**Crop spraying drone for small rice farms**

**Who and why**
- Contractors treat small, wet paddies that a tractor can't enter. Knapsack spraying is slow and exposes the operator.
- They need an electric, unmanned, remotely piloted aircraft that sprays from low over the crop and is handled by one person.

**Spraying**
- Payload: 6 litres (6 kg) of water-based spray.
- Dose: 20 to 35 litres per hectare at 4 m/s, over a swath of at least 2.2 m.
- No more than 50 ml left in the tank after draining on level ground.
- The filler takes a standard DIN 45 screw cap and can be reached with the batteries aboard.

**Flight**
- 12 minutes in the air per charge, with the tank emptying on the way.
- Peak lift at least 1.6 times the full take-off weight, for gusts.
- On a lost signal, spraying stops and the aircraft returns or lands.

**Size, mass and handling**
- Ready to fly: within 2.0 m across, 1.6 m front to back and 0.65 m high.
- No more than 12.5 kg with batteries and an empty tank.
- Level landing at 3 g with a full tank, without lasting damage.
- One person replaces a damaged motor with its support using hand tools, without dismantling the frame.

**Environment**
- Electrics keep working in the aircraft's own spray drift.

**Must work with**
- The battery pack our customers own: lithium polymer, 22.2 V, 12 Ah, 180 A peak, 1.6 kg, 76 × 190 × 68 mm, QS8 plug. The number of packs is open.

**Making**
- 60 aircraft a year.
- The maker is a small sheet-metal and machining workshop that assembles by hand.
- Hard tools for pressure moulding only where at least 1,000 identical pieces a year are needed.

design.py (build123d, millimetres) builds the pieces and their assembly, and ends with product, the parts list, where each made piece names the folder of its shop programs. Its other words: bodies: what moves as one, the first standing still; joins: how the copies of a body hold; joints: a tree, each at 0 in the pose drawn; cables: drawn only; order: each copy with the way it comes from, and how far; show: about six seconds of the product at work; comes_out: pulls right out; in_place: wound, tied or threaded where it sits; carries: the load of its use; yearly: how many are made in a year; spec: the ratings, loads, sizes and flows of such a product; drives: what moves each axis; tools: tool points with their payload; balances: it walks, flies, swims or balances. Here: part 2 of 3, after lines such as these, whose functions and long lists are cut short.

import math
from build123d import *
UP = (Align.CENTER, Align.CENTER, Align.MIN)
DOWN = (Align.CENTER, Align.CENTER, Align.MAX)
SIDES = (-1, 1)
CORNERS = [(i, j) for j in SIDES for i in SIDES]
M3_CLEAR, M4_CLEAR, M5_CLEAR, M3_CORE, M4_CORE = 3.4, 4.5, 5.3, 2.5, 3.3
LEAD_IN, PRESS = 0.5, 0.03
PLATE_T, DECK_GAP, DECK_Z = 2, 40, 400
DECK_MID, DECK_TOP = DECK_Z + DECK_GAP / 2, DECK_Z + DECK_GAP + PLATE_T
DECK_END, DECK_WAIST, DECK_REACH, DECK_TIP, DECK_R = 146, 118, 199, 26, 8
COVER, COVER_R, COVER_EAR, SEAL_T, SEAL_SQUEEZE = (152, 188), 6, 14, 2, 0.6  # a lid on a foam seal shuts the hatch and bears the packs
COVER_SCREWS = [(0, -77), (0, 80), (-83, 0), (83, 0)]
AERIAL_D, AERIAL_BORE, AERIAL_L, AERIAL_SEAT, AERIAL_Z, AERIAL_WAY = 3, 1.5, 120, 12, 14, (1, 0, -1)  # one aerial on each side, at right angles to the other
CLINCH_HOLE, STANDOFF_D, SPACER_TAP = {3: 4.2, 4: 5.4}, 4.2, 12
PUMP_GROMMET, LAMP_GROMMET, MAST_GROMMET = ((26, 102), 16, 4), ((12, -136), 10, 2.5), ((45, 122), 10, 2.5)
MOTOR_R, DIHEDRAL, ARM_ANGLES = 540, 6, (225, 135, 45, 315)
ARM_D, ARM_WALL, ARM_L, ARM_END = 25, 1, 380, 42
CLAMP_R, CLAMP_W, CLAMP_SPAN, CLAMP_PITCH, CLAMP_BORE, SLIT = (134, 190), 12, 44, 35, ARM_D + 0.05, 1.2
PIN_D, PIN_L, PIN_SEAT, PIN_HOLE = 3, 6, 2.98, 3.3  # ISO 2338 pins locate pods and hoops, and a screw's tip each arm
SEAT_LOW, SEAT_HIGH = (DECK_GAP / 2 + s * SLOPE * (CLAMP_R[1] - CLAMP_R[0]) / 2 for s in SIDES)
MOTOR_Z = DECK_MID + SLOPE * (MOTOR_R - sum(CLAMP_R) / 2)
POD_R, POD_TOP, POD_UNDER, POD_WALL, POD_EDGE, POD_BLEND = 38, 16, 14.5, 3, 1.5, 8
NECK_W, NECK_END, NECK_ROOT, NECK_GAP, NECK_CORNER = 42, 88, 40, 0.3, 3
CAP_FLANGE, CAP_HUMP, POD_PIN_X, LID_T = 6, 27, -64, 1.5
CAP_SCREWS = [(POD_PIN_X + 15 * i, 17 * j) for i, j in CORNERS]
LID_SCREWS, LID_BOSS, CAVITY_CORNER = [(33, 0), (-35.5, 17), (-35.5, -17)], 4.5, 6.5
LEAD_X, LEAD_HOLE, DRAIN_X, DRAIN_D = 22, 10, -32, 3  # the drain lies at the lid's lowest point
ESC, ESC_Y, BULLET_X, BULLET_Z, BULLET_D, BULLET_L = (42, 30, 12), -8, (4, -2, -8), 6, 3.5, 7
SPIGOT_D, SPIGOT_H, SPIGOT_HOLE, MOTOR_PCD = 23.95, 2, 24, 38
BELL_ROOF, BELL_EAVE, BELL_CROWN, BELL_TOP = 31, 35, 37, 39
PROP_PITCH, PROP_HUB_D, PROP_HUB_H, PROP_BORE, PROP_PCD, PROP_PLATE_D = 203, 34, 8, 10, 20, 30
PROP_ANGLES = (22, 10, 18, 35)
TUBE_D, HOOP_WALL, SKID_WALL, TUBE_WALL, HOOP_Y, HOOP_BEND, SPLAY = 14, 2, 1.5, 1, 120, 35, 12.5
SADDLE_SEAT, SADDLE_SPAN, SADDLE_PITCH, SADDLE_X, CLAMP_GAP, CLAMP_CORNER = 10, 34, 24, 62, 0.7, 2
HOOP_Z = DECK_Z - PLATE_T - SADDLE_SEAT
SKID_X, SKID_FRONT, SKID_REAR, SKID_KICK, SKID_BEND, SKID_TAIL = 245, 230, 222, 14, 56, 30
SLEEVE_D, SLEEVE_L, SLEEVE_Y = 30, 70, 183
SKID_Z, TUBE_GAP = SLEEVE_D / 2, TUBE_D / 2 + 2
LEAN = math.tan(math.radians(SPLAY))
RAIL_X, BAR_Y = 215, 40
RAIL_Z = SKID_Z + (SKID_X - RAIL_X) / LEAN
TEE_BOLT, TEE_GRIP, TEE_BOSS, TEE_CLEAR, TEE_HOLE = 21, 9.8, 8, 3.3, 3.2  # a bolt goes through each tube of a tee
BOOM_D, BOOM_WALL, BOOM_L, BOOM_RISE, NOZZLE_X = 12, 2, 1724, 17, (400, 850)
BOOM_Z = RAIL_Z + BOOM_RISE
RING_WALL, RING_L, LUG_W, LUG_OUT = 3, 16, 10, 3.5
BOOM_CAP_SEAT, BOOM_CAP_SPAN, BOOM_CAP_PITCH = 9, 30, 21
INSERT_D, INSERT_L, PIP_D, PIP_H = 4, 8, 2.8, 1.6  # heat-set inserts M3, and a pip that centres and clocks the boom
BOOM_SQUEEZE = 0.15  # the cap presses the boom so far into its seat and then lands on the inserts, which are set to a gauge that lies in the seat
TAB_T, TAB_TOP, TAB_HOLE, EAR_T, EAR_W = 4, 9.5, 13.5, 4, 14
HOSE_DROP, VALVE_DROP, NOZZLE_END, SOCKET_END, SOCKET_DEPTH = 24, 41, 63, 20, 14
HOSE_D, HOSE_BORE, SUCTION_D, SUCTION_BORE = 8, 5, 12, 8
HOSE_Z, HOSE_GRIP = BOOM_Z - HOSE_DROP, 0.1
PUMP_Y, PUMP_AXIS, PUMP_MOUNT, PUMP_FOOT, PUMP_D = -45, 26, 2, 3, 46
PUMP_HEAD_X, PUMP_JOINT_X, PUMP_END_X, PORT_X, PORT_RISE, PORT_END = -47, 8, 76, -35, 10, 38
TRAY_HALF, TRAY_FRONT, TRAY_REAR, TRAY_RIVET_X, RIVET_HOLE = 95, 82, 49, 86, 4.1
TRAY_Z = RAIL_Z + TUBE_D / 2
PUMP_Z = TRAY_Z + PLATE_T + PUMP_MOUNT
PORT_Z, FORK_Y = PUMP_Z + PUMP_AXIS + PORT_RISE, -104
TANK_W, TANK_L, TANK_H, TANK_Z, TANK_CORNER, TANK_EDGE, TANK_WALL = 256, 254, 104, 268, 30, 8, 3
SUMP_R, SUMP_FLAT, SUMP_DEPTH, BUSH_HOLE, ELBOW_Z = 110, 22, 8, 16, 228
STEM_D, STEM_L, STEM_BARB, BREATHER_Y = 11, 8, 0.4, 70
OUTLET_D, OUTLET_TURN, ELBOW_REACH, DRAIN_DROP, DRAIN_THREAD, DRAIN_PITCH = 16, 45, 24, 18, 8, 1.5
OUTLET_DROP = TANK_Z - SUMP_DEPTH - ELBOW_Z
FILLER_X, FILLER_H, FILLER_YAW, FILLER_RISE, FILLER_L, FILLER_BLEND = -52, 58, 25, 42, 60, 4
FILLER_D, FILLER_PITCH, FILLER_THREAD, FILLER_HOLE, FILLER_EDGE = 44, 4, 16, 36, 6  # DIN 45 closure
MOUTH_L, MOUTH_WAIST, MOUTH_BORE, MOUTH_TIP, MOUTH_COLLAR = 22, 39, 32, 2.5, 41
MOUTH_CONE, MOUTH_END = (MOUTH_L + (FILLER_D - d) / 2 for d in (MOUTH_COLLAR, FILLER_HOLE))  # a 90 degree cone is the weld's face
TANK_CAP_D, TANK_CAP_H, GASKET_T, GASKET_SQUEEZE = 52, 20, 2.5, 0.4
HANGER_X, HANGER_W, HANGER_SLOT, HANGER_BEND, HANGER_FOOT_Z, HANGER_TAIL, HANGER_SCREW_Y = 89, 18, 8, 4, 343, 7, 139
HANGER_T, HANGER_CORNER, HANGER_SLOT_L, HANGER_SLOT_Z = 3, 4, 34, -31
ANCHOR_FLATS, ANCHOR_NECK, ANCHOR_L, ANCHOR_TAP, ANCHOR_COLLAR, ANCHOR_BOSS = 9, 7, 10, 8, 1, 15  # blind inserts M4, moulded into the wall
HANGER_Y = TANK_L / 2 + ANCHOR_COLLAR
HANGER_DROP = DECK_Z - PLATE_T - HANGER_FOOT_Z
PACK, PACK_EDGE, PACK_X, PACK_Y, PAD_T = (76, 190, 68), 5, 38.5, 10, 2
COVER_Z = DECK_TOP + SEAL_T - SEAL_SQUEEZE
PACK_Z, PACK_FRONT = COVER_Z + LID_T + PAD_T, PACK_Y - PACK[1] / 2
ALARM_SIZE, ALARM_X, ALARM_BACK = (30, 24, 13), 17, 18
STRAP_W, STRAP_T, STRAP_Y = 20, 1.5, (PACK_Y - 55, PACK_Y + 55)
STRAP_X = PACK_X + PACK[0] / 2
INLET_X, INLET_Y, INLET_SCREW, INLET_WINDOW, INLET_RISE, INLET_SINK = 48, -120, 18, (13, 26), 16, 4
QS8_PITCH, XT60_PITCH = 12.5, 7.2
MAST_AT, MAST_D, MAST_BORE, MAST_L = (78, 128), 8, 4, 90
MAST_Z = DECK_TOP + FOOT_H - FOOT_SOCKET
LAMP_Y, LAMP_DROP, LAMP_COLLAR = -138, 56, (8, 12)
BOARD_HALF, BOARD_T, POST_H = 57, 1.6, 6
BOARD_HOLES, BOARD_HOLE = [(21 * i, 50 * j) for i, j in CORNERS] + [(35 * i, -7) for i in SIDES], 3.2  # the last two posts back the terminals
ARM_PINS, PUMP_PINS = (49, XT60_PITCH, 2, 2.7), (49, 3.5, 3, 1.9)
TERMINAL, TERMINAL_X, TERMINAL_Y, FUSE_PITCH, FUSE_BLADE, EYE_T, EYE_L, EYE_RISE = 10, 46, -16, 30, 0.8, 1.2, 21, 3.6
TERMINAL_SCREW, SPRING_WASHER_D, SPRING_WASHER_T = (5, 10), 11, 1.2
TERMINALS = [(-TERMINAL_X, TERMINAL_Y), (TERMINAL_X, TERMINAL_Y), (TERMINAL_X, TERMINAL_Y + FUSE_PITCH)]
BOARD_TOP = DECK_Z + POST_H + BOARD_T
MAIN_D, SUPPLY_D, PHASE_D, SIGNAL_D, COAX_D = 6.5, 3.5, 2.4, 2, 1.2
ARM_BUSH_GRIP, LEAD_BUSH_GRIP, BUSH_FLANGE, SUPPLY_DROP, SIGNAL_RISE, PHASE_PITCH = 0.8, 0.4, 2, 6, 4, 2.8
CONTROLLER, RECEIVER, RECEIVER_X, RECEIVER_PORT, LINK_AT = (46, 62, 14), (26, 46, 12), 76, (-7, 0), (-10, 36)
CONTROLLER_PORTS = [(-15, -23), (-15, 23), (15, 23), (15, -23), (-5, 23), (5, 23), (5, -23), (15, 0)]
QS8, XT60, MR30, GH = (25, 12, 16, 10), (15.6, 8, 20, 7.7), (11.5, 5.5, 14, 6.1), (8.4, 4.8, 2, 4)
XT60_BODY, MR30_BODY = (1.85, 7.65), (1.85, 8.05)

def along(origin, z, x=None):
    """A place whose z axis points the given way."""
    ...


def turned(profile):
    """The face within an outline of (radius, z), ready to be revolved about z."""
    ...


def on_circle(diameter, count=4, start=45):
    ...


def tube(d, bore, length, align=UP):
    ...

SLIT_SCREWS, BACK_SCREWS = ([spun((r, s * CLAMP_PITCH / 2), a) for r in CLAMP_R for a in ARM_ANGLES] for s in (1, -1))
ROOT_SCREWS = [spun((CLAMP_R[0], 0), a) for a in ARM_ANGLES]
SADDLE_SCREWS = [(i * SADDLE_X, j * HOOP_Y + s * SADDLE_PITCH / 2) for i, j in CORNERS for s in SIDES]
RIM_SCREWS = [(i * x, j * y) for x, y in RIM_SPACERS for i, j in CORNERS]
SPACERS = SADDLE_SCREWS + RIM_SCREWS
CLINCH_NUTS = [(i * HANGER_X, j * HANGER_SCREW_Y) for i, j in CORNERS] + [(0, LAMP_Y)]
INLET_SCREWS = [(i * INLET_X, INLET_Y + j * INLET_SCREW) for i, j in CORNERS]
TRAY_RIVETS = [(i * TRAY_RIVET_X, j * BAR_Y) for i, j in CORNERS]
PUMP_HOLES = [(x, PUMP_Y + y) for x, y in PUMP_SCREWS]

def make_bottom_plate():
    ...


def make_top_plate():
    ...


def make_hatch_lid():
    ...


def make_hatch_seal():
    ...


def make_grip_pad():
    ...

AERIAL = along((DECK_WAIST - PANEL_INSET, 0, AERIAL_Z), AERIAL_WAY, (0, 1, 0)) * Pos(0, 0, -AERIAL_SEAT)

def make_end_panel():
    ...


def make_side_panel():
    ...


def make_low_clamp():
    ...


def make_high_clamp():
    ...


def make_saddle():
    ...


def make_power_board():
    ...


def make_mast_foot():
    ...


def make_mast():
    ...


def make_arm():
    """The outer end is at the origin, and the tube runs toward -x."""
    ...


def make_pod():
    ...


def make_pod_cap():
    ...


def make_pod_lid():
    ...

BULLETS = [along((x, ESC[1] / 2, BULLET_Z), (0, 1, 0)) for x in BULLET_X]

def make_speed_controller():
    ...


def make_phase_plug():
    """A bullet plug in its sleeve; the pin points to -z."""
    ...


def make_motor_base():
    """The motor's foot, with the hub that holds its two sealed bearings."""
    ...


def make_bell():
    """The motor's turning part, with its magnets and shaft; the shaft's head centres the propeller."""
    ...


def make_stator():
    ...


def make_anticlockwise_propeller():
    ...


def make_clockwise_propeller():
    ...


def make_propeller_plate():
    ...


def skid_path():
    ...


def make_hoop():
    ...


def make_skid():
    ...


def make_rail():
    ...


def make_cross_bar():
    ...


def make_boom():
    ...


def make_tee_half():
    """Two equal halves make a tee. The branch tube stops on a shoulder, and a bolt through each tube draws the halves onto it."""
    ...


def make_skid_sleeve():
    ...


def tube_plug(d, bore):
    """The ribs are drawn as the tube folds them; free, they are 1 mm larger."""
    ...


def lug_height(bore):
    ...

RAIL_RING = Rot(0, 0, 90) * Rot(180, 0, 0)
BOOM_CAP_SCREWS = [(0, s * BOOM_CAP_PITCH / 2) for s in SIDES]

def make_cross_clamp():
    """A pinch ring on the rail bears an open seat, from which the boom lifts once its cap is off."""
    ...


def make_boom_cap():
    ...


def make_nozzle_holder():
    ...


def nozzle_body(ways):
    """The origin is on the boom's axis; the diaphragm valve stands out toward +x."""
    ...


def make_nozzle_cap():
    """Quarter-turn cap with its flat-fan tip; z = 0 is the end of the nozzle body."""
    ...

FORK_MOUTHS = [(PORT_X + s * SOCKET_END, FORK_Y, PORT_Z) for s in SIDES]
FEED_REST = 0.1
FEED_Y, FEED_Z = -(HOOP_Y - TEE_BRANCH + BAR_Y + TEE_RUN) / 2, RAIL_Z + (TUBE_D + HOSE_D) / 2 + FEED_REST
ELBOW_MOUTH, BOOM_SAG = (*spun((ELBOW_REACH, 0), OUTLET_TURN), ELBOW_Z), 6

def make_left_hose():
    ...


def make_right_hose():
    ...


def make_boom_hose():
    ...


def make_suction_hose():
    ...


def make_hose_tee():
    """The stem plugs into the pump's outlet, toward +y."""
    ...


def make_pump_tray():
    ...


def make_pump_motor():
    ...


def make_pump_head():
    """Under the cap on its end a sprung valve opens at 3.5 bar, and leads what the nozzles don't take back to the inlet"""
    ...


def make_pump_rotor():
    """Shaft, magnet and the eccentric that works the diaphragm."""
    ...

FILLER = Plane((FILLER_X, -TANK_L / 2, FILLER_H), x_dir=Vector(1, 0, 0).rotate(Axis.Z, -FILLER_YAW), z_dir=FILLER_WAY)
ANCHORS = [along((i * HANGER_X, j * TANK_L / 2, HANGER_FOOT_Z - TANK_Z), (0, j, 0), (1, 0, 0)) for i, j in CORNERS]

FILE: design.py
def tank_body(inset=0):
    """The tank's outside, or with the wall as inset the room in it."""
    sump = turned([(0, inset), (0, inset - SUMP_DEPTH), (SUMP_FLAT, inset - SUMP_DEPTH), (SUMP_R, inset)])
    with BuildPart() as filler:
        with BuildSketch(FILLER.offset(FILLER_L - inset)):
            Circle(FILLER_D / 2 - inset)
        extrude(amount=-FILLER_L - FILLER_D)
        fillet(filler.edges().filter_by(GeomType.CIRCLE).sort_by(Axis.Z)[-1], FILLER_EDGE - inset)
        split(bisect_by=Plane.XZ.offset(TANK_L / 2 - 2 * TANK_WALL))
    with BuildPart() as part:
        with BuildSketch(Plane.XY.offset(inset)):
            RectangleRounded(TANK_W - 2 * inset, TANK_L - 2 * inset, TANK_CORNER - inset)
        extrude(amount=TANK_H - 2 * inset)
        fillet(part.edges().filter_by(Plane.XY), TANK_EDGE - inset)
        revolve(sump, Axis.Z)
        add(filler.part)
        fillet(part.edges().filter_by(GeomType.ELLIPSE), FILLER_BLEND + inset)
    return part.part


def anchor_body():
    """The outside of a tank insert, whose hexagon takes the screw's torque and its pull; z = 0 is the outside of the wall."""
    with BuildPart() as part:
        Cylinder(ANCHOR_FLATS / 2, ANCHOR_COLLAR, align=UP)
        Cylinder(ANCHOR_NECK / 2, TANK_WALL, align=DOWN)
        with BuildSketch(Plane.XY.offset(-TANK_WALL)):
            RegularPolygon(ANCHOR_FLATS / 2, 6, major_radius=False)
        extrude(amount=TANK_WALL - ANCHOR_L)
    return part.part


def make_tank_insert():
    body = anchor_body()
    with BuildPart() as part:
        add(body)
        with Locations((0, 0, ANCHOR_COLLAR)):
            Cylinder(2, ANCHOR_COLLAR + ANCHOR_TAP, align=DOWN, mode=Mode.SUBTRACT)
    return part.part


def tank_shell():
    """The tank as it leaves the mould: the wall closes over each insert, so no fixing reaches the liquid."""
    outside, room, anchor = tank_body(), tank_body(TANK_WALL), anchor_body()
    with BuildPart() as boss:
        Cylinder(ANCHOR_BOSS / 2, ANCHOR_L + TANK_WALL, align=DOWN)
        fillet(boss.edges().sort_by(Axis.Z)[0], TANK_WALL + 1)
        with Locations((0, 0, 1 - TANK_WALL)):
            Cone(ANCHOR_BOSS / 2 - 0.5, ANCHOR_BOSS / 2 + 2.5, TANK_WALL, align=DOWN)
    with BuildPart() as part:
        add(outside)
        add(room, mode=Mode.SUBTRACT)
        with Locations(*ANCHORS):
            add(boss.part)
            add(anchor, mode=Mode.SUBTRACT)
    return part.part


def make_tank():
    shell = tank_shell()
    with BuildPart() as part:
        add(shell)
        with Locations(FILLER.offset(FILLER_L)):
            CounterSinkHole(FILLER_HOLE / 2, FILLER_D / 2, 2 * TANK_WALL, 90)
        with Locations((0, 0, -SUMP_DEPTH), (0, BREATHER_Y, TANK_H)):
            Cylinder(BUSH_HOLE / 2, 4 * TANK_WALL, mode=Mode.SUBTRACT)
    return part.part


def make_filler_mouth():
    """The threaded mouth is spin-welded: its cone is pressed into the spout's countersink until both faces melt; z = 0 is its rim."""
    section = turned([(MOUTH_BORE / 2, 0), (FILLER_D / 2 - MOUTH_TIP, 0), (FILLER_D / 2, -MOUTH_TIP), (FILLER_D / 2, -FILLER_THREAD), (MOUTH_WAIST / 2, -FILLER_THREAD), (MOUTH_WAIST / 2, -MOUTH_L),
                      (MOUTH_COLLAR / 2, -MOUTH_L), (MOUTH_COLLAR / 2, -MOUTH_CONE), (FILLER_HOLE / 2, -MOUTH_END), (MOUTH_BORE / 2, -MOUTH_END)])
    with BuildPart() as part:
        revolve(section, Axis.Z)
    return part.part


def make_tank_cap():
    """z = 0 is the filler's rim."""
    skirt = FILLER_THREAD
    with BuildPart() as part:
        with Locations((0, 0, -skirt)):
            Cylinder(TANK_CAP_D / 2, TANK_CAP_H, align=UP)
        fillet(part.edges().sort_by(Axis.Z)[-1], 2.5)
        with Locations((0, 0, 2 - skirt)), PolarLocations(TANK_CAP_D / 2 + 0.8, 20):
            Cylinder(1.8, TANK_CAP_H, align=UP, mode=Mode.SUBTRACT)
        with Locations((0, 0, GASKET_T - GASKET_SQUEEZE)):
            Cylinder(FILLER_D / 2, TANK_CAP_H, align=DOWN, mode=Mode.SUBTRACT)
    return part.part


def barbed_stem():
    """Goes through a tank bush, and catches behind it; z = 0 is the outside of the tank's wall."""
    r, behind = STEM_D / 2, TANK_WALL + 1.5
    return turned([(0, -3), (r, -3), (r, behind), (r + STEM_BARB, behind), (r, behind + 2), (r, STEM_L - 1), (r - 1, STEM_L), (0, STEM_L)])


def make_breather():
    """Lets air out from under the roof as the tank fills, and in as it empties.
    Its float shuts it when liquid reaches it, and its safety valve then relieves a full tank that warms in the sun."""
    stem = barbed_stem()
    with BuildPart() as part:
        revolve(stem, Axis.Z)
        with Locations((0, 0, -3)):
            Cylinder(10, 14, align=DOWN)
        fillet(part.edges().sort_by(Axis.Z)[0], 3)
        with Locations((0, 0, -12)):
            Cylinder(2.5, 20, align=UP, mode=Mode.SUBTRACT)
        with Locations((0, 0, -10)):
            Cylinder(1.5, 20, rotation=(0, 90, 0), mode=Mode.SUBTRACT)
        with Locations((0, 0, TANK_WALL + 1.5)):
            Box(2 * STEM_D, 2, 4, align=UP, mode=Mode.SUBTRACT)
    return part.part


def make_outlet():
    """Push-in elbow toward +x, whose slots take in just above the sump's floor; z = 0 is the floor's underside."""
    mouth, end = along((ELBOW_REACH, 0, -OUTLET_DROP), (-1, 0, 0)), OUTLET_DROP + DRAIN_DROP
    stem = barbed_stem()
    with BuildPart() as part:
        revolve(stem, Axis.Z)
        with Locations((0, 0, -3)):
            Cylinder(OUTLET_D / 2, end - 3, align=DOWN)
        with Locations(mouth):
            Cylinder(SUCTION_D / 2 + 2.5, ELBOW_REACH - 4, align=UP)
            Cylinder(SUCTION_D / 2 - HOSE_GRIP, SOCKET_DEPTH, align=UP, mode=Mode.SUBTRACT)
            Cylinder(SUCTION_BORE / 2 - 0.2, ELBOW_REACH, align=UP, mode=Mode.SUBTRACT)
        Cylinder(SUCTION_BORE / 2, 2 * end, mode=Mode.SUBTRACT)
        with Locations((0, 0, TANK_WALL + 1.5)), PolarLocations(0, 3, angular_range=180):
            Box(2 * STEM_D, 2, STEM_L, align=UP, mode=Mode.SUBTRACT)
    return part.part


def make_drain_cap():
    """Unscrews by hand to drain and rinse the tank, and brings the strainer out with it; z = 0 is the outlet's lower end.
    Its seal and the strainer's thimble aren't drawn"""
    with BuildPart() as part:
        with Locations((0, 0, DRAIN_THREAD)):
            Cylinder(OUTLET_D / 2 + 2.5, DRAIN_THREAD + 3, align=DOWN)
        chamfer(part.edges().sort_by(Axis.Z)[0], 1)
        with PolarLocations(OUTLET_D / 2 + 3.2, 12):
            Cylinder(1.4, 3 * DRAIN_THREAD, mode=Mode.SUBTRACT)
        Cylinder(OUTLET_D / 2, DRAIN_THREAD, align=UP, mode=Mode.SUBTRACT)
    return part.part


def grommet(bore, hole, wall, flange, lip, flange_t=1.5):
    """z = 0 is the outer face of the wall, which runs from there to +z."""
    section = turned([(bore / 2, -flange_t), (flange / 2, -flange_t), (flange / 2, 0), (hole / 2, 0), (hole / 2, wall), (lip / 2, wall), (hole / 2 - 0.5, wall + 1.5), (bore / 2, wall + 1.5)])
    with BuildPart() as part:
        revolve(section, Axis.Z)
    return part.part


def deck_grommet(hole, lead):
    return grommet(lead, hole, PLATE_T, hole + 4, hole + 1.5)


def cable_bush(hole, squeeze, length, flange, leads):
    """A rubber stopper that seals round its leads, drawn at its free size; z = 0 is the mouth, and the hole runs to +z."""
    grip = hole / 2 + squeeze
    section = turned([(0, -BUSH_FLANGE), (flange / 2 - 1, -BUSH_FLANGE), (flange / 2, -LEAD_IN), (flange / 2, 0), (grip, 0), (grip, length / 2), (hole / 2 - 0.2, length), (0, length)])
    with BuildPart() as part:
        revolve(section, Axis.Z)
        for at, d in leads:
            with Locations(at):
                Cylinder(d / 2, 2 * (length + BUSH_FLANGE), mode=Mode.SUBTRACT)
    return part.part


# Bushes and grommets are cut open from the rim to each lead, and go on over the finished harness; the cuts aren't drawn
def make_arm_bush():
    """One shuts each end of an arm, and its cone leads the arm into the clamps; +x is down."""
    return cable_bush(ARM_D - 2 * ARM_WALL, ARM_BUSH_GRIP, 5, ARM_D - 0.2, [((-SIGNAL_RISE, 0), SIGNAL_D), *[((SUPPLY_DROP, s * XT60_PITCH / 2), SUPPLY_D) for s in SIDES]])


def make_lead_bush():
    return cable_bush(LEAD_HOLE, LEAD_BUSH_GRIP, POD_WALL, LEAD_HOLE + 2, [((k * PHASE_PITCH, 0), PHASE_D) for k in (-1, 0, 1)])


def make_hanger():
    """The origin is the corner between the leg's back and the flange's top; the flange points to -y."""
    reach, low = DECK_END - HANGER_Y, -HANGER_DROP - HANGER_TAIL
    with BuildPart() as part:
        with BuildSketch(Plane.YZ) as section:
            Polygon((0, 0), (-reach, 0), (-reach, -HANGER_T), (-HANGER_T, -HANGER_T), (-HANGER_T, low), (0, low), align=None)
            fillet(section.vertices().sort_by_distance((0, 0))[0], HANGER_BEND + HANGER_T)
            fillet(section.vertices().sort_by_distance((-HANGER_T, -HANGER_T))[0], HANGER_BEND)
        extrude(amount=HANGER_W / 2, both=True)
        fillet(part.edges().group_by(Axis.Z)[0].filter_by(Axis.Y), HANGER_CORNER)
        fillet(part.edges().group_by(Axis.Y)[0].filter_by(Axis.Z), HANGER_CORNER)
        with BuildSketch(Plane.XZ):
            with Locations((0, -HANGER_DROP)):
                Circle(M4_CLEAR / 2)
            with Locations((0, HANGER_SLOT_Z)):
                SlotOverall(HANGER_SLOT_L, HANGER_SLOT, rotation=90)
        extrude(amount=HANGER_T, mode=Mode.SUBTRACT)
        with Locations((0, HANGER_Y - HANGER_SCREW_Y, 0)):
            Hole(M4_CLEAR / 2, HANGER_T)
    return part.part


# ---------------------------------------------------------------- packs and electrics

def rounded_case(size, edge):
    with BuildPart() as part:
        Box(*size, align=UP)
        fillet(part.edges(), edge)
    return part.part


def make_balance_lead():
    """Seven-way ribbon and plug; the origin is where it leaves the pack's end."""
    with BuildPart() as part:
        with BuildLine() as path:
            FilletPolyline((0, 0, 0), (0, -22, 0), (0, -35, -34), radius=14)
        with BuildSketch(Plane.XZ):
            Rectangle(18, 1.6)
        sweep(path=path.line)
        Box(20, 2, 8, align=(Align.CENTER, Align.MAX, Align.CENTER))
        with Locations(along(path.line @ 1, path.line % 1, (1, 0, 0))):
            Box(21, 5, 8, align=UP)
    return part.part


def make_pack_alarm():
    with BuildPart() as part:
        with BuildSketch():
            RectangleRounded(*ALARM_SIZE[:2], 3)
        extrude(amount=ALARM_SIZE[2])
        fillet(part.edges().group_by(Axis.Z)[-1], 2)
        with Locations((0, -ALARM_SIZE[1] / 2, 6)):
            Box(20, 1, 7, mode=Mode.SUBTRACT)
    return part.part


def make_strap():
    """z = 0 is the underside of the top plate."""
    high = PLATE_T + PACK_Z - DECK_TOP + PACK[2]
    with BuildPart() as part:
        for grow, mode in ((STRAP_T, Mode.ADD), (0, Mode.SUBTRACT)):
            with BuildSketch(Plane.XZ) as loop:
                with Locations((0, high / 2)):
                    Rectangle(2 * (STRAP_X + grow), high + 2 * grow)
                fillet(loop.vertices().group_by(Axis.Y)[-1], PACK_EDGE + grow)
                fillet(loop.vertices().group_by(Axis.Y)[0], 0.5 + grow)
            extrude(amount=STRAP_W / 2, both=True, mode=mode)
        with Locations((PACK_X, 0, high + STRAP_T)):
            Box(60, STRAP_W, STRAP_T, align=UP)
    return part.part


def make_pack_socket():
    """QS8 panel socket; z = 0 is the top of the deck."""
    with BuildPart() as part:
        with BuildSketch():
            RectangleRounded(INLET_WINDOW[0] + 3, 2 * INLET_SCREW + 8, 4)
            with Locations(*[(0, s * INLET_SCREW) for s in SIDES]):
                Circle(1.5, mode=Mode.SUBTRACT)
        extrude(amount=5)
        with BuildSketch(Plane.XY.offset(-INLET_SINK)):
            RectangleRounded(INLET_WINDOW[0] - 0.6, INLET_WINDOW[1] - 0.6, 2)
        extrude(amount=INLET_SINK + INLET_RISE)
        with BuildSketch(Plane.XY.offset(INLET_RISE)):
            add(keyed(QS8), rotation=90)
        extrude(amount=-QS8[3], mode=Mode.SUBTRACT)
    return part.part


def keyed(kind, grow=0):
    """The nose of a connector: the two corners at the negative pole are cut, so that it goes in one way only."""
    w, h, cut = kind[0] / 2 - 1.2 + grow, kind[1] / 2 - 1 + grow, kind[1] / 5
    return Face(Wire.make_polygon([(w, h), (cut - w, h), (-w, h - cut), (-w, cut - h), (cut - w, -h), (w, -h)]))


def board_socket(kind, body):
    """It lies on the board with its shoulder at the origin, and its nose points along +x, past the board's edge."""
    wide, high, _, depth = kind
    with BuildPart() as part:
        Box(sum(body), wide, high, align=(Align.MAX, Align.CENTER, Align.MIN))
        with BuildSketch(Plane.YZ):
            with Locations((0, high / 2)):
                add(keyed(kind, PRESS / 2))
        extrude(amount=depth)
    return part.part


def plug(kind, shroud=False):
    """It has a nose that points to -z, or a shroud for its socket's nose; the leads leave at the top."""
    wide, high, length, depth = kind
    with BuildPart() as part:
        with BuildSketch():
            RectangleRounded(wide, high, 1.5)
        extrude(amount=length)
        if length > depth:
            with Locations(*[(0, s * high / 2, length * k / 5) for s in SIDES for k in (2, 3, 4)]):
                Box(wide / 2, 1, 1.2, mode=Mode.SUBTRACT)
        with BuildSketch():
            add(keyed(kind, 0 if shroud else PRESS / 2))
        extrude(amount=depth if shroud else -depth, mode=Mode.SUBTRACT if shroud else Mode.ADD)
    return part.part


def make_terminal():
    """A brass block, soldered into the board by sixteen pins, which aren't drawn"""
    with BuildPart() as part:
        Box(TERMINAL, TERMINAL, TERMINAL, align=UP)
        Cylinder(2.5, TERMINAL, align=UP, mode=Mode.SUBTRACT)
    return part.part


def make_ring_lug():
    """The barrel points to -y."""
    with BuildPart() as part:
        with BuildSketch():
            Circle(TERMINAL / 2)
            Rectangle(MAIN_D - 1, TERMINAL, align=(Align.CENTER, Align.MAX))
            Circle(M5_CLEAR / 2, mode=Mode.SUBTRACT)
        extrude(amount=EYE_T)
        with Locations(along((0, -EYE_L, EYE_RISE), (0, 1, 0))):
            Cylinder(MAIN_D / 2 + 1, EYE_L - TERMINAL / 2 - 2.5, align=UP)
    return part.part


def make_main_fuse():
    """MIDI fuse, ISO 8820-5 SF30; z = 0 is the underside of its blade."""
    with BuildPart() as part:
        with BuildSketch():
            RectangleRounded(12, FUSE_PITCH + 11, 2)
            with GridLocations(0, FUSE_PITCH, 1, 2):
                Circle(M5_CLEAR / 2, mode=Mode.SUBTRACT)
        extrude(amount=FUSE_BLADE)
        with Locations((0, 0, -2)):
            Box(12, 16, 8, align=UP)
    return part.part


def make_link_socket():
    with BuildPart() as part:
        Box(5.8, 12.4, 7, align=UP)
        with Locations((0, 0, 2)):
            Box(4.2, 10.8, 5, align=UP, mode=Mode.SUBTRACT)
    return part.part


def make_link_plug():
    with BuildPart() as part:
        Box(4.2 + PRESS, 10.8 + PRESS, 8, align=UP)
    return part.part


def make_flight_controller():
    with BuildPart() as part:
        with BuildSketch():
            RectangleRounded(*CONTROLLER[:2], 4)
        extrude(amount=CONTROLLER[2])
        chamfer(part.edges().group_by(Axis.Z)[-1], 1)
        with BuildSketch(Plane.XY.offset(CONTROLLER[2])):
            with Locations(*CONTROLLER_PORTS):
                add(keyed(GH))
        extrude(amount=-GH[3], mode=Mode.SUBTRACT)
    return part.part


def make_controller_pad():
    with BuildPart() as part:
        with BuildSketch():
            RectangleRounded(CONTROLLER[0] - 4, CONTROLLER[1] - 4, 3)
        extrude(amount=PAD_T)
    return part.part


def make_receiver():
    with BuildPart() as part:
        with BuildSketch():
            RectangleRounded(*RECEIVER[:2], 2)
        extrude(amount=RECEIVER[2])
        with BuildSketch(Plane.XY.offset(RECEIVER[2])):
            with Locations(RECEIVER_PORT):
                add(keyed(GH))
        extrude(amount=-GH[3], mode=Mode.SUBTRACT)
    return part.part


def make_aerial_tube():
    """Holds the end of one of the receiver's coaxial aerials clear of the metal deck and the tank."""
    with BuildPart() as part:
        Cylinder(AERIAL_D / 2, AERIAL_L, align=UP)
        with Locations((0, 0, AERIAL_L)):
            Sphere(AERIAL_D / 2 + 0.5)
        Cylinder(AERIAL_BORE / 2, AERIAL_L, align=UP, mode=Mode.SUBTRACT)
    return part.part


def make_antenna():
    """Satellite antenna with compass; z = 0 is the top of the mast."""
    section = turned([(0, 0), (MAST_D / 2 + 0.03, 0), (MAST_D / 2 + 0.03, -6), (6, -6), (8, 2), (23, 4), (25, 6), (25, 9), (22, 12), (12, 14), (0, 14)])
    with BuildPart() as part:
        revolve(section, Axis.Z)
    return part.part


def make_lamp():
    """Status lamp on a gooseneck with an M4 stud; z = 0 is the underside of the deck."""
    with BuildPart() as part:
        Cylinder(2, 6, align=UP)
        Cylinder(LAMP_COLLAR[0] / 2, LAMP_COLLAR[1], align=DOWN)
        Cylinder(2, LAMP_DROP, align=DOWN)
        with Locations((0, 0, -LAMP_DROP)):
            Sphere(8)
    return part.part


def make_cable_tie():
    """Round the leg at the origin and the pump's lead beside it."""
    with BuildPart() as part:
        for grow, mode in ((1, Mode.ADD), (0, Mode.SUBTRACT)):
            with BuildSketch():
                with BuildLine():
                    r, R, gap = 2.2 + grow, TUBE_D / 2 + grow, TUBE_D / 2 + 2.2
                    s = (R - r) / gap
                    c = math.sqrt(1 - s * s)
                    ThreePointArc((R * s, R * c), (-R, 0), (R * s, -R * c))
                    Line((R * s, -R * c), (gap + r * s, -r * c))
                    ThreePointArc((gap + r * s, -r * c), (gap + r, 0), (gap + r * s, r * c))
                    Line((gap + r * s, r * c), (R * s, R * c))
                make_face()
            extrude(amount=3.6, mode=mode)
    return part.part


def make_hose_tie():
    """Round the rail at the origin and the feed hose that crosses over it; the loop stands at 45 degrees to both."""
    with BuildPart() as part:
        for grow, mode in ((1, Mode.ADD), (0, Mode.SUBTRACT)):
            with BuildSketch(Plane.XZ):
                with Locations((0, (HOSE_D + FEED_REST) / 2)):
                    RectangleRounded(24 + 2 * grow, TUBE_D + HOSE_D + FEED_REST + 2 * grow, 6 + grow)
            extrude(amount=1.8, both=True, mode=mode)
    return part.part


# ---------------------------------------------------------------- standard parts

def socket_screw(d, length, button=False):
    """ISO 4762, or ISO 7380 with a button head."""
    shank = [(0, -length), (0.38 * d, -length), (d / 2, 0.12 * d - length), (d / 2, 0)]
    wide = {3: 5.5, 4: 7, 5: 8.5}[d] / 2
    head = [(0.95 * d, 0), (0.95 * d, 0.08 * d), (0.86 * d, 0.22 * d), (0.42 * d, 0.55 * d), (0, 0.55 * d)] if button else [(wide, 0), (wide, 0.9 * d), (wide - 0.1 * d, d), (0, d)]
    section = turned(shank + head)
    with BuildPart() as part:
        revolve(section, Axis.Z)
        with BuildSketch(Plane.XY.offset(head[-1][1])):
            RegularPolygon((0.32 if button else 0.4) * d, 6, major_radius=False)
        extrude(amount=-0.4 * d, mode=Mode.SUBTRACT)
    return part.part


def make_terminal_screw():
    """Its captive conical washer, DIN 6908, keeps lug and fuse pressed as they bed in; z = 0 is the washer's underside. The washer is drawn flat"""
    screw = socket_screw(*TERMINAL_SCREW, button=True)
    with BuildPart() as part:
        Cylinder(SPRING_WASHER_D / 2, SPRING_WASHER_T, align=UP)
        with Locations((0, 0, SPRING_WASHER_T)):
            add(screw)
    return part.part


def nut(d, flats, high, total=0):
    """A hexagon nut or spacer; with a total height, a lock nut."""
    with BuildPart() as part:
        with BuildSketch():
            RegularPolygon(flats / 2, 6, major_radius=False)
        extrude(amount=high)
        if total:
            with Locations((0, 0, high)):
                Cone(0.47 * flats, 0.4 * flats, total - high, align=UP)
        Cylinder(d / 2, max(high, total), align=UP, mode=Mode.SUBTRACT)
    return part.part


def make_spacer():
    bar = nut(3, 5.5, DECK_GAP)
    with BuildPart() as part:
        add(bar)
        with Locations((0, 0, SPACER_TAP)):
            Cylinder(2, DECK_GAP - 2 * SPACER_TAP, align=UP)
    return part.part


def clinch(d, body, high):
    section = turned([(d / 2, -0.9), (CLINCH_HOLE[d] / 2, -0.9), (CLINCH_HOLE[d] / 2, 0), (body / 2, 0), (body / 2, high), (d / 2, high)])
    with BuildPart() as part:
        revolve(section, Axis.Z)
    return part.part


def make_blind_rivet():
    """ISO 15977, as set; the origin is on the cross bar's axis, and the tail swells against its bore."""
    top, shank, bore = TUBE_D / 2 + PLATE_T, RIVET_HOLE / 2, TUBE_D / 2 - TUBE_WALL
    section = turned([(0, 2.5), (shank, 2.5), (shank, top), (4, top), (4, top + 0.4), (2, top + 1.2), (1.1, top + 1.2), (1.1, top), (0, top)])
    with BuildPart() as part:
        with Locations((0, 0, 3.5)):
            Cylinder(shank + 0.7, bore, align=UP)
        Cylinder(bore, TUBE_D, rotation=(0, 90, 0), mode=Mode.INTERSECT)
        revolve(section, Axis.Z)
    return part.part


def make_pin():
    with BuildPart() as part:
        Cylinder(PIN_D / 2, PIN_L, align=UP)
        chamfer(part.edges().filter_by(GeomType.CIRCLE), 0.3)
    return part.part


# ---------------------------------------------------------------- places

FLIP = Rot(0, 180, 0)
PODS = [Rot(0, 0, a) * Pos(MOTOR_R, 0, MOTOR_Z) * Rot(0, -DIHEDRAL, 0) for a in ARM_ANGLES]
RED_PODS, BLACK_PODS = [PODS[0], PODS[3]], PODS[1:3]
MOTORS = [p * Pos(0, 0, POD_TOP) for p in PODS]
ROTORS = [m * Rot(0, 0, turn - a) for m, turn, a in zip(MOTORS, PROP_ANGLES, ARM_ANGLES)]
ESCS = [p * Pos(0, ESC_Y, -POD_UNDER) for p in PODS]
ARM_MOUTHS = [Pos(-ARM_END - ARM_L, 0, 0) * Rot(0, 90, 0), Pos(-ARM_END, 0, 0) * Rot(0, 0, 180) * Rot(0, 90, 0)]
LOW_CLAMPS, HIGH_CLAMPS = ([Rot(0, 0, a) * along((r, 0, DECK_Z + seat), (1, 0, 0), (0, 1, 0)) for a in ARM_ANGLES] for r, seat in zip(CLAMP_R, (SEAT_LOW, SEAT_HIGH)))
SIDE_PANELS, END_PANELS = ([Pos(0, 0, DECK_Z) * Rot(0, 0, a + turn) for turn in (0, 180)] for a in (0, 90))
SADDLES = [Pos(i * SADDLE_X, j * HOOP_Y, HOOP_Z) * turn * Pos(0, 0, -SADDLE_SEAT) for turn in (FLIP, Rot()) for i, j in CORNERS]
LEG_WAY = {i: Vector(-i * LEAN, 0, 1).normalized() for i in SIDES}


def tee_place(at, run, branch):
    return along(at, Vector(run).cross(Vector(branch)), run)


TEES = ([tee_place((i * SKID_X, j * HOOP_Y, SKID_Z), (0, 1, 0), LEG_WAY[i]) * Rot(0, 90 - 90 * i, 0) for i, j in CORNERS]
        + [tee_place((i * RAIL_X, j * HOOP_Y, RAIL_Z), LEG_WAY[i] * (i * j), (0, -j, 0)) for i, j in CORNERS]
        + [tee_place((i * RAIL_X, j * BAR_Y, RAIL_Z), (0, i, 0), (-i, 0, 0)) for i, j in CORNERS])
SKIDS = [Pos(i * SKID_X, 0, SKID_Z) * Rot(0, -i * SPLAY, 0) for i in SIDES]
CROSSINGS = [Pos(i * RAIL_X, 0, RAIL_Z) for i in SIDES]
NOZZLES = [Pos(s * x, 0, BOOM_Z) for x in NOZZLE_X for s in SIDES]
NOZZLE_TURNS = [Rot(0, 0, a) for a in (180, 0, 0, 180)]
PINCHES = [p * RAIL_RING * Pos(0, 0, lug_height(TUBE_D)) for p in CROSSINGS] + [p * Pos(0, 0, lug_height(BOOM_D)) for p in NOZZLES]
PINCH_SCREWS = [p * Pos(0, -LUG_W / 2, 0) * Rot(90, 0, 0) for p in PINCHES]
PINCH_NUTS = [p * Pos(0, LUG_W / 2, 0) * Rot(-90, 0, 0) for p in PINCHES]
PUMP, TANK = Pos(0, PUMP_Y, PUMP_Z), Pos(0, 0, TANK_Z)
TANK_PORTS = [TANK * Pos(0, 0, -SUMP_DEPTH) * Rot(0, 0, OUTLET_TURN), TANK * Pos(0, BREATHER_Y, TANK_H) * FLIP]
DRAIN = TANK_PORTS[0] * Pos(0, 0, -OUTLET_DROP - DRAIN_DROP)
FILLER_RIM = TANK * FILLER.offset(FILLER_L + MOUTH_L).location
HANGERS = [Pos(i * HANGER_X, j * HANGER_Y, DECK_Z - PLATE_T) * Rot(0, 0, 90 + 90 * j) for i, j in CORNERS]
PACKS = [Pos(i * PACK_X, PACK_Y, PACK_Z) for i in SIDES]
ALARM = PACKS[0] * Pos(ALARM_X, ALARM_BACK - PACK[1] / 2, PACK[2])
# The sockets face opposite ways, so that the link joins a plus to a minus and either pack fits either side.
INLETS = [Pos(i * INLET_X, INLET_Y, DECK_TOP) * Rot(0, 0, 90 - 90 * i) for i in SIDES]
INLET_POLES = [INLET_Y + s * QS8_PITCH / 2 for s in (1, -1)]
ARM_SOCKETS = [Rot(0, 0, a) * Pos(ARM_PINS[0] + XT60_BODY[1], 0, BOARD_TOP) for a in ARM_ANGLES]
PUMP_SOCKET = Rot(0, 0, 90) * Pos(PUMP_PINS[0] + MR30_BODY[1], 0, BOARD_TOP)
TERMINAL_TOP, CONTROLLER_TOP = BOARD_TOP + TERMINAL, BOARD_TOP + PAD_T + CONTROLLER[2]
LUGS = [Pos(*p, TERMINAL_TOP + under) for p, under in zip(TERMINALS, (0, FUSE_BLADE))]
RECEIVER_AT = Pos(RECEIVER_X, 0, DECK_Z)
SIGNAL_PLUGS = [Pos(*p, CONTROLLER_TOP) for p in CONTROLLER_PORTS] + [RECEIVER_AT * Pos(*RECEIVER_PORT, RECEIVER[2])]
TIE_Z = (320, 210)


def plugged(socket, kind):
    return socket * along((0, 0, kind[1] / 2), (1, 0, 0), (0, 1, 0))


def on_leg(z):
    """The axis of the rear leg on the +x side, at a height."""
    return Vector(SKID_X - LEAN * (z - SKID_Z), HOOP_Y, z)


def spot(place, x=0, y=0, z=0):
    return (place * Pos(x, y, z)).position


def way(place, x=0, y=0, z=1):
    return tuple(spot(place, x, y, z) - place.position)


def cable(d, finish, *points):
    """A lead through the points, with each corner rounded to a little over three diameters."""
    points = [Vector(p) for p in points]
    ways = [(b - a).normalized() for a, b in zip(points, points[1:])]
    through = [(points[0], ways[0])]
    for p, a, b in zip(points[1:], ways, ways[1:]):
        reach = max(3.2 * d * math.tan(math.radians(a.get_angle(b)) / 2), d)
        through += [(p - a * reach, a), (p + b * reach, b)]
    return {"d": d, "finish": finish, "through": [["frame", list(p), list(w)] for p, w in through + [(points[-1], ways[-1])]]}


def names(piece, *numbers):
    return [f"{piece}-{n}" for n in numbers]


def run(piece, count, first=1):
    return names(piece, *range(first, first + count))


def put(copies, direction=(0, 0, 1), travel=40):
    return {"put": [copies] if isinstance(copies, str) else copies, "from": list(direction), "travel": travel}


def group(name, first, *steps):
    return {"group": name, "steps": [{"put": [first] if isinstance(first, str) else first}, *steps]}


if __name__ == "__main__":
    lock_nut, pin, rivet, terminal_screw = nut(3, 5.5, 2.4, 4), make_pin(), make_blind_rivet(), make_terminal_screw()
    button = {size: socket_screw(*size, button=True) for size in ((3, 6), (3, 8), (3, 14), (3, 16), (3, 25), (4, 8), (4, 10))}
    cap_screw = {size: socket_screw(*size) for size in ((3, 16), (3, 30), (4, 14))}
    low_clamp, high_clamp, saddle, arm = make_low_clamp(), make_high_clamp(), make_saddle(), make_arm()
    pod, pod_cap, pod_lid, speed_controller = make_pod(), make_pod_cap(), make_pod_lid(), make_speed_controller()
    motor_base, stator, bell, phase_plug = make_motor_base(), make_stator(), make_bell(), make_phase_plug()
    side_panel, end_panel, aerial_tube, small_grommet = make_side_panel(), make_end_panel(), make_aerial_tube(), deck_grommet(*MAST_GROMMET[1:])
    anticlockwise, clockwise, propeller_plate = make_anticlockwise_propeller(), make_clockwise_propeller(), make_propeller_plate()
    hoop, skid, rail, cross_bar, tee_half, sleeve = make_hoop(), make_skid(), make_rail(), make_cross_bar(), make_tee_half(), make_skid_sleeve()
    skid_plug, boom_plug = tube_plug(TUBE_D, TUBE_D - 2 * SKID_WALL), tube_plug(BOOM_D, BOOM_D - 2 * BOOM_WALL)
    cross_clamp, holder, nozzle_cap, boom_hose = make_cross_clamp(), make_nozzle_holder(), make_nozzle_cap(), make_boom_hose()
    inner_nozzle, outer_nozzle = nozzle_body((-1, 1)), nozzle_body((1,))
    boom_cap, boom_insert, tank_insert = make_boom_cap(), tube(INSERT_D, 3, INSERT_L, DOWN), make_tank_insert()
    hanger, clinch_nut, hatch_nut, spacer = make_hanger(), clinch(4, 7.9, 2), clinch(3, 6.3, 1.5), make_spacer()
    post, pump_mount, cable_tie, hose_tie = tube(STANDOFF_D, 3, PLATE_T + POST_H), tube(11, 4.2, PUMP_MOUNT), make_cable_tie(), make_hose_tie()
    pack, balance_lead, strap, pack_socket = rounded_case(PACK, PACK_EDGE), make_balance_lead(), make_strap(), make_pack_socket()
    pack_plug, arm_plug, arm_socket, signal_plug = plug(QS8), plug(XT60, shroud=True), board_socket(XT60, XT60_BODY), plug(GH)
    arm_bush, lead_bush, terminal, ring_lug = make_arm_bush(), make_lead_bush(), make_terminal(), make_ring_lug()
    tank_bush = grommet(STEM_D - 0.6, BUSH_HOLE + 0.6, TANK_WALL, 22, 18.5, 3)
    skid_ends = [along(end, end - before) for end, before in (skid_path()[:2], skid_path()[:0:-1])]
    assembly = Compound(children=[
        Pos(0, 0, DECK_Z - PLATE_T) * make_bottom_plate(),  # Bottom plate-1
        Pos(0, 0, DECK_TOP - PLATE_T) * make_top_plate(),  # Top plate-1
        *[Pos(*p, DECK_Z) * clinch_nut for p in CLINCH_NUTS],  # Clinch nut
        *[Pos(*p, DECK_Z) * spacer for p in SPACERS],  # Spacer
        *[Pos(*p, DECK_TOP) * button[3, 8] for p in SPACERS],  # Spacer screw
        *[Pos(*p, DECK_Z - PLATE_T) * FLIP * button[3, 8] for p in RIM_SCREWS],  # Rim screw
        *[p * side_panel for p in SIDE_PANELS],  # Side panel
        *[p * end_panel for p in END_PANELS],  # End panel

        *[Pos(*p, DECK_TOP - PLATE_T) * FLIP * hatch_nut for p in COVER_SCREWS],  # Hatch nut
        Pos(0, 0, COVER_Z - SEAL_T) * make_hatch_seal(),  # Hatch seal-1
        Pos(0, 0, COVER_Z) * make_hatch_lid(),  # Hatch lid-1
        *[Pos(*p, COVER_Z + LID_T) * button[3, 8] for p in COVER_SCREWS],  # Hatch screw
        *[p * low_clamp for p in LOW_CLAMPS],  # Low clamp
        *[p * high_clamp for p in HIGH_CLAMPS],  # High clamp
        *[Pos(*p, DECK_Z - PLATE_T) * FLIP * button[3, 8] for p in SLIT_SCREWS],  # Clamp foot screw
        *[Pos(*p, z) * turn * button[4, 8] for z, turn in ((DECK_Z - PLATE_T, FLIP), (DECK_TOP, Rot())) for p in BACK_SCREWS],  # Clamp back screw
        *[Pos(*p, DECK_TOP) * cap_screw[3, 30] for p in SLIT_SCREWS],  # Clamp screw
        *[Pos(*p, DECK_TOP) * button[3, 14] for p in ROOT_SCREWS],  # Root screw
        *[p * Pos(-ARM_END, 0, 0) * arm for p in PODS],  # Arm
        *[p * mouth * arm_bush for mouth in ARM_MOUTHS for p in PODS],  # Arm bush
        *[p * pod for p in RED_PODS],  # Red pod
        *[p * pod for p in BLACK_PODS],  # Black pod
        *[p * pod_cap for p in RED_PODS],  # Red pod cap
        *[p * pod_cap for p in BLACK_PODS],  # Black pod cap
        *[p * Pos(0, 0, -POD_UNDER - LID_T) * pod_lid for p in RED_PODS],  # Red pod lid
        *[p * Pos(0, 0, -POD_UNDER - LID_T) * pod_lid for p in BLACK_PODS],  # Black pod lid
        *[p * Pos(POD_PIN_X, 0, -POD_TOP) * pin for p in PODS],  # Pod pin
        *[p * Pos(*s, -NECK_GAP - CAP_FLANGE) * FLIP * cap_screw[3, 16] for p in PODS for s in CAP_SCREWS],  # Pod screw
        *[p * Pos(*s, -POD_UNDER - LID_T) * FLIP * button[3, 8] for p in PODS for s in LID_SCREWS],  # Lid screw
        *[e * speed_controller for e in ESCS],  # Speed controller
        *[e * b * phase_plug for e in ESCS for b in BULLETS],  # Phase plug
        *[m * motor_base for m in MOTORS],  # Motor base
        *[m * Pos(*s, -POD_WALL) * FLIP * button[4, 10] for m in MOTORS for s in on_circle(MOTOR_PCD)],  # Motor screw
        *[m * Pos(LEAD_X, 0, -POD_WALL) * lead_bush for m in MOTORS],  # Lead bush
        *[m * stator for m in MOTORS],  # Stator
        *[r * bell for r in ROTORS],  # Bell
        *[r * Pos(0, 0, BELL_TOP) * anticlockwise for r in ROTORS[0::2]],  # Anticlockwise propeller
        *[r * Pos(0, 0, BELL_TOP) * clockwise for r in ROTORS[1::2]],  # Clockwise propeller
        *[r * Pos(0, 0, BELL_TOP + PROP_HUB_H) * propeller_plate for r in ROTORS],  # Propeller plate
        *[r * Pos(*s, BELL_TOP + PROP_HUB_H + PLATE_T) * button[3, 16] for r in ROTORS for s in on_circle(PROP_PCD)],  # Propeller screw
        Pos(0, 0, DECK_Z + POST_H) * make_power_board(),  # Power board-1
        *[Pos(*p, DECK_Z - PLATE_T) * post for p in BOARD_HOLES],  # Board post
        *[Pos(*p, BOARD_TOP) * button[3, 8] for p in BOARD_HOLES],  # Board screw
        *[p * arm_socket for p in ARM_SOCKETS],  # Arm socket
        *[plugged(p, XT60) * arm_plug for p in ARM_SOCKETS],  # Arm plug
        *[Pos(*p, BOARD_TOP) * terminal for p in TERMINALS],  # Terminal
        Pos(TERMINAL_X, TERMINAL_Y + FUSE_PITCH / 2, TERMINAL_TOP) * make_main_fuse(),  # Main fuse-1
        *[p * ring_lug for p in LUGS],  # Ring lug
        *[Pos(*p, TERMINAL_TOP + under) * terminal_screw for p, under in zip(TERMINALS, (EYE_T, FUSE_BLADE + EYE_T, FUSE_BLADE))],  # Terminal screw
        PUMP_SOCKET * board_socket(MR30, MR30_BODY),  # Pump socket-1
        plugged(PUMP_SOCKET, MR30) * plug(MR30, shroud=True),  # Pump plug-1
        Pos(*LINK_AT, BOARD_TOP) * Rot(0, 0, 90) * make_link_socket(),  # Link socket-1
        Pos(*LINK_AT, BOARD_TOP + 2) * Rot(0, 0, 90) * make_link_plug(),  # Link plug-1
        Pos(0, 0, BOARD_TOP) * make_controller_pad(),  # Controller pad-1
        Pos(0, 0, BOARD_TOP + PAD_T) * make_flight_controller(),  # Flight controller-1
        RECEIVER_AT * make_receiver(),  # Receiver-1
        *[p * signal_plug for p in SIGNAL_PLUGS],  # Signal plug
        *[p * AERIAL * aerial_tube for p in SIDE_PANELS],  # Aerial tube
        Pos(*PUMP_GROMMET[0], DECK_Z) * FLIP * deck_grommet(*PUMP_GROMMET[1:]),  # Deck grommet-1
        Pos(*LAMP_GROMMET[0], DECK_Z - PLATE_T) * small_grommet,  # Small grommet-1
        Pos(*MAST_GROMMET[0], DECK_TOP) * FLIP * small_grommet,  # Small grommet-2
        Pos(0, LAMP_Y, DECK_Z - PLATE_T) * make_lamp(),  # Status lamp-1
        Pos(*MAST_AT, DECK_TOP) * make_mast_foot(),  # Mast foot-1
        Pos(*MAST_AT, DECK_TOP - PLATE_T) * FLIP * nut(8, 13, 4),  # Mast nut-1
        Pos(*MAST_AT, MAST_Z) * make_mast(),  # Mast-1
        Pos(*MAST_AT, MAST_Z + MAST_L) * make_antenna(),  # Antenna-1
        Pos(0, 0, COVER_Z + LID_T) * make_grip_pad(),  # Grip pad-1
        *[p * pack for p in PACKS],  # Pack
        *[p * Pos(-23, -PACK[1] / 2, 50) * Rot(0, 24, 0) * balance_lead for p in PACKS],  # Balance lead
        ALARM * make_pack_alarm(),  # Pack alarm-1
        *[Pos(0, y, DECK_TOP - PLATE_T) * strap for y in STRAP_Y],  # Strap
        *[p * pack_socket for p in INLETS],  # Pack socket
        *[p * Pos(0, 0, INLET_RISE) * Rot(0, 0, 90) * pack_plug for p in INLETS],  # Pack plug
        *[Pos(*p, DECK_TOP - PLATE_T) * FLIP * button[3, 6] for p in INLET_SCREWS],  # Socket screw
        *[Pos(0, j * HOOP_Y, HOOP_Z) * hoop for j in SIDES],  # Hoop
        *[p * saddle for p in SADDLES],  # Saddle
        *[p * pin for p in SADDLES[:4]],  # Saddle pin
        *[Pos(*p, HOOP_Z - SADDLE_SEAT) * FLIP * cap_screw[3, 30] for p in SADDLE_SCREWS],  # Saddle screw
        *[p * skid for p in SKIDS],  # Skid
        *[p * Pos(0, j * SLEEVE_Y, 0) * Rot(90, 0, 0) * sleeve for p in SKIDS for j in SIDES],  # Skid sleeve
        *[p * end * skid_plug for p in SKIDS for end in skid_ends],  # Skid plug
        *[p * Rot(0, 0, 90 * i) * rail for p, i in zip(CROSSINGS, SIDES)],  # Rail
        *[Pos(0, j * BAR_Y, RAIL_Z) * cross_bar for j in SIDES],  # Cross bar
        *[t * turn * tee_half for t in TEES for turn in (Rot(), FLIP)],  # Tee half
        *[t * Pos(0, y, TEE_GRIP) * button[3, 25] for t in TEES for y in (0, TEE_BOLT)],  # Tee screw
        *[t * Pos(0, y, -TEE_GRIP) * FLIP * lock_nut for t in TEES for y in (0, TEE_BOLT)],  # Tee nut
        *[along(on_leg(z), LEG_WAY[1], (0, -1, 0)) * cable_tie for z in TIE_Z],  # Cable tie
        TANK * make_tank(),  # Tank-1
        FILLER_RIM * make_tank_cap(),  # Tank cap-1
        FILLER_RIM * make_filler_mouth(),  # Filler mouth-1
        FILLER_RIM * Pos(0, 0, -GASKET_SQUEEZE) * tube(FILLER_D + 0.3, MOUTH_BORE, GASKET_T),  # Cap gasket-1
        *[p * tank_bush for p in TANK_PORTS],  # Tank bush
        TANK_PORTS[0] * make_outlet(),  # Outlet-1
        DRAIN * make_drain_cap(),  # Drain cap-1
        TANK_PORTS[1] * make_breather(),  # Breather-1
        *[TANK * p * tank_insert for p in ANCHORS],  # Tank insert
        *[p * hanger for p in HANGERS],  # Hanger
        *[p * Pos(0, HANGER_Y - HANGER_SCREW_Y, -HANGER_T) * FLIP * button[4, 8] for p in HANGERS],  # Hanger screw
        *[p * Pos(0, -HANGER_T, -HANGER_DROP) * Rot(90, 0, 0) * button[4, 10] for p in HANGERS],  # Tank screw
        Pos(0, 0, TRAY_Z) * make_pump_tray(),  # Pump tray-1
        *[Pos(*p, RAIL_Z) * rivet for p in TRAY_RIVETS],  # Tray rivet
        *[Pos(*p, TRAY_Z + PLATE_T) * pump_mount for p in PUMP_HOLES],  # Pump mount
        *[Pos(*p, PUMP_Z + PUMP_FOOT) * cap_screw[4, 14] for p in PUMP_HOLES],  # Pump screw
        *[Pos(*p, TRAY_Z) * FLIP * nut(4, 7, 3.2, 5) for p in PUMP_HOLES],  # Pump nut
        PUMP * make_pump_motor(),  # Pump motor-1
        PUMP * make_pump_head(),  # Pump head-1
        PUMP * make_pump_rotor(),  # Pump rotor-1
        Pos(0, 0, BOOM_Z) * make_boom(),  # Boom-1
        *[along((s * BOOM_L / 2, 0, BOOM_Z), (s, 0, 0)) * boom_plug for s in SIDES],  # Boom plug
        *[p * cross_clamp for p in CROSSINGS],  # Cross clamp
        *[p * Pos(*s, BOOM_RISE + CLAMP_GAP - BOOM_SQUEEZE) * boom_insert for p in CROSSINGS for s in BOOM_CAP_SCREWS],  # Boom insert
        *[p * Pos(0, 0, BOOM_RISE + BOOM_CAP_SEAT) * FLIP * boom_cap for p in CROSSINGS],  # Boom cap
        *[p * Pos(*s, BOOM_RISE + BOOM_CAP_SEAT) * cap_screw[3, 16] for p in CROSSINGS for s in BOOM_CAP_SCREWS],  # Boom screw
        *[p * holder for p in NOZZLES],  # Nozzle holder
        *[p * cap_screw[3, 16] for p in PINCH_SCREWS],  # Pinch screw
        *[p * lock_nut for p in PINCH_NUTS],  # Pinch nut
        *[p * turn * inner_nozzle for p, turn in zip(NOZZLES[:2], NOZZLE_TURNS)],  # Inner nozzle
        *[p * turn * outer_nozzle for p, turn in zip(NOZZLES[2:], NOZZLE_TURNS[2:])],  # Outer nozzle
        *[p * Pos(0, 0, -NOZZLE_END) * nozzle_cap for p in NOZZLES],  # Nozzle cap
        *[p * Pos(0, -TAB_T / 2, -TAB_HOLE) * Rot(90, 0, 0) * button[3, 14] for p in NOZZLES],  # Nozzle screw
        *[p * Pos(0, TAB_T / 2 + EAR_T, -TAB_HOLE) * Rot(-90, 0, 0) * lock_nut for p in NOZZLES],  # Nozzle nut
        Pos(ELBOW_MOUTH) * make_suction_hose(),  # Suction hose-1
        Pos(PORT_X, FORK_Y, PORT_Z) * make_hose_tee(),  # Hose tee-1
        Pos(FORK_MOUTHS[0]) * make_left_hose(),  # Left hose-1
        Pos(FORK_MOUTHS[1]) * make_right_hose(),  # Right hose-1
        *[p * Pos(0, FEED_Y, 0) * Rot(0, 0, 45) * hose_tie for p in CROSSINGS],  # Hose tie
        *[Rot(0, 0, a) * Pos(NOZZLE_X[0] + SOCKET_END, 0, HOSE_Z) * boom_hose for a in (180, 0)],  # Boom hose
    ])

# ---------------------------------------------------------------- product

ALU, BLACK, RED = "aluminium 6061-T6", "#1c1c1f anodised", "#c8323c anodised"
PLASTIC, WHITE, YELLOW = "black plastic", "#f0f0ee plastic", "#e3dc72 plastic"
ROTOR_NAMES = ("front right rotor", "rear right rotor", "rear left rotor", "front left rotor")
POD_OF = [("Red", 1), ("Black", 1), ("Black", 2), ("Red", 2)]
PROPELLERS = [f"{('Anticlockwise', 'Clockwise')[k % 2]} propeller-{k // 2 + 1}" for k in range(4)]
NOZZLE_BODIES = run("Inner nozzle", 2) + run("Outer nozzle", 2)
DOWNWARD = (0, 0, -1)
MOTOR_UNIT = "brushless outrunner motor 6215, complete and balanced, 24 slots, 28 poles, 140 rpm/V, 52 V 30 A, 40 A peak"
PUMP_UNIT = "brushless motor 36 to 60 V 60 W with controller and diaphragm pump, 5 L/min, with built-in bypass relief valve 3.5 bar, IP67"
OUTLET_UNIT = "tank outlet elbow, push-in 12, with strainer and sealed drain cap"
PACK_UNIT = "lithium polymer battery pack 6S 22.2 V 12 Ah 15C with balance lead, protection and thermistor"


def made(folder, material=ALU, finish=BLACK, **more):
    return {"folder": folder, "material": material, "finish": finish, **more}


def bought(name, material, finish, grams, **more):
    return {"bought": name, "material": material, "finish": finish, "grams": grams, **more}


def standard(name):
    return {"bought": name, "material": "stainless steel 304", "finish": "stainless steel"}


def thread(male, d, pitch, start, end):
    return {"male": male, "d": d, "pitch": pitch, "from": list(start), "to": list(end)}


def hose_piece(d, bore, grams, finish=YELLOW):
    return bought(f"polyurethane hose {d} x {bore}", "TPU", finish, grams, flexible=True, tube=d)


def arm_joins(k):
    n, (colour, m) = k + 1, POD_OF[k]
    return [[f"Pod pin-{n}", f"{colour} pod cap-{m}", "press"],
            *[[f"Arm-{n}", c, "clamp"] for c in (f"Low clamp-{n}", f"High clamp-{n}", f"{colour} pod-{m}", f"{colour} pod cap-{m}")],
            *[[c, f"Arm-{n}", "press"] for c in names("Arm bush", n, n + 4)], [f"Lead bush-{n}", f"{colour} pod-{m}", "press"],
            [f"Speed controller-{n}", f"{colour} pod lid-{m}", "glue"], *[[c, f"Speed controller-{n}", "press"] for c in run("Phase plug", 3, 3 * k + 1)],
            [f"Arm socket-{n}", "Power board-1", "solder"], [f"Arm plug-{n}", f"Arm socket-{n}", "press"]]


def arm_steps(k):
    n, (colour, m), up, down = k + 1, POD_OF[k], way(PODS[k]), way(PODS[k], z=-1)
    return [group(f"pod cap {n}", f"{colour} pod cap-{m}", put(f"Pod pin-{n}", down)),
            group(f"pod lid {n}", f"{colour} pod lid-{m}", put(f"Speed controller-{n}", up), put(run("Phase plug", 3, 3 * k + 1), way(PODS[k], 0, 1, 0))),
            group(f"tube {n}", f"Arm-{n}", put(f"Arm bush-{n}", way(PODS[k], -1, 0, 0)), put(f"Arm bush-{n + 4}", way(PODS[k], 1, 0, 0))),
            group(f"arm {n}", f"{colour} pod-{m}", put([f"Motor base-{n}", f"Stator-{n}", f"Bell-{n}"], up), put(run("Motor screw", 4, 4 * k + 1), down), put(f"Lead bush-{n}", down),
                  put(f"@tube {n}", down), put(f"@pod cap {n}", down), put(run("Pod screw", 4, 4 * k + 1), down), put(f"@pod lid {n}", down), put(run("Lid screw", 3, 3 * k + 1), down))]


def tee_steps(t):
    up, down = way(TEES[t]), way(TEES[t], z=-1)
    return [put(f"Tee half-{2 * t + 1}", up, 20), put(f"Tee half-{2 * t + 2}", down, 20), put(run("Tee screw", 2, 2 * t + 1), up, 30), put(run("Tee nut", 2, 2 * t + 1), down, 12)]


def pinch_steps(k):
    return [put(f"Pinch screw-{k + 1}", way(PINCH_SCREWS[k]), 20), put(f"Pinch nut-{k + 1}", way(PINCH_NUTS[k]), 12)]


def through_hatch(copy, socket, kind):
    """A plug comes down through the hatch, passes over its socket under the top plate, and is pushed home from outside."""
    return {"put": [copy], "path": [list(way(socket, kind[3] + 1, 0, 0)), [0, 0, 20], list(way(socket, -kind[2] - kind[3], 0, 0)), [0, 0, 40]]}


def from_port(k):
    """A lead's way up out of a signal plug, to the level at which it crosses the deck."""
    top = spot(SIGNAL_PLUGS[k], z=GH[2])
    return [top, (top.X, top.Y, SIGNAL_Z)]
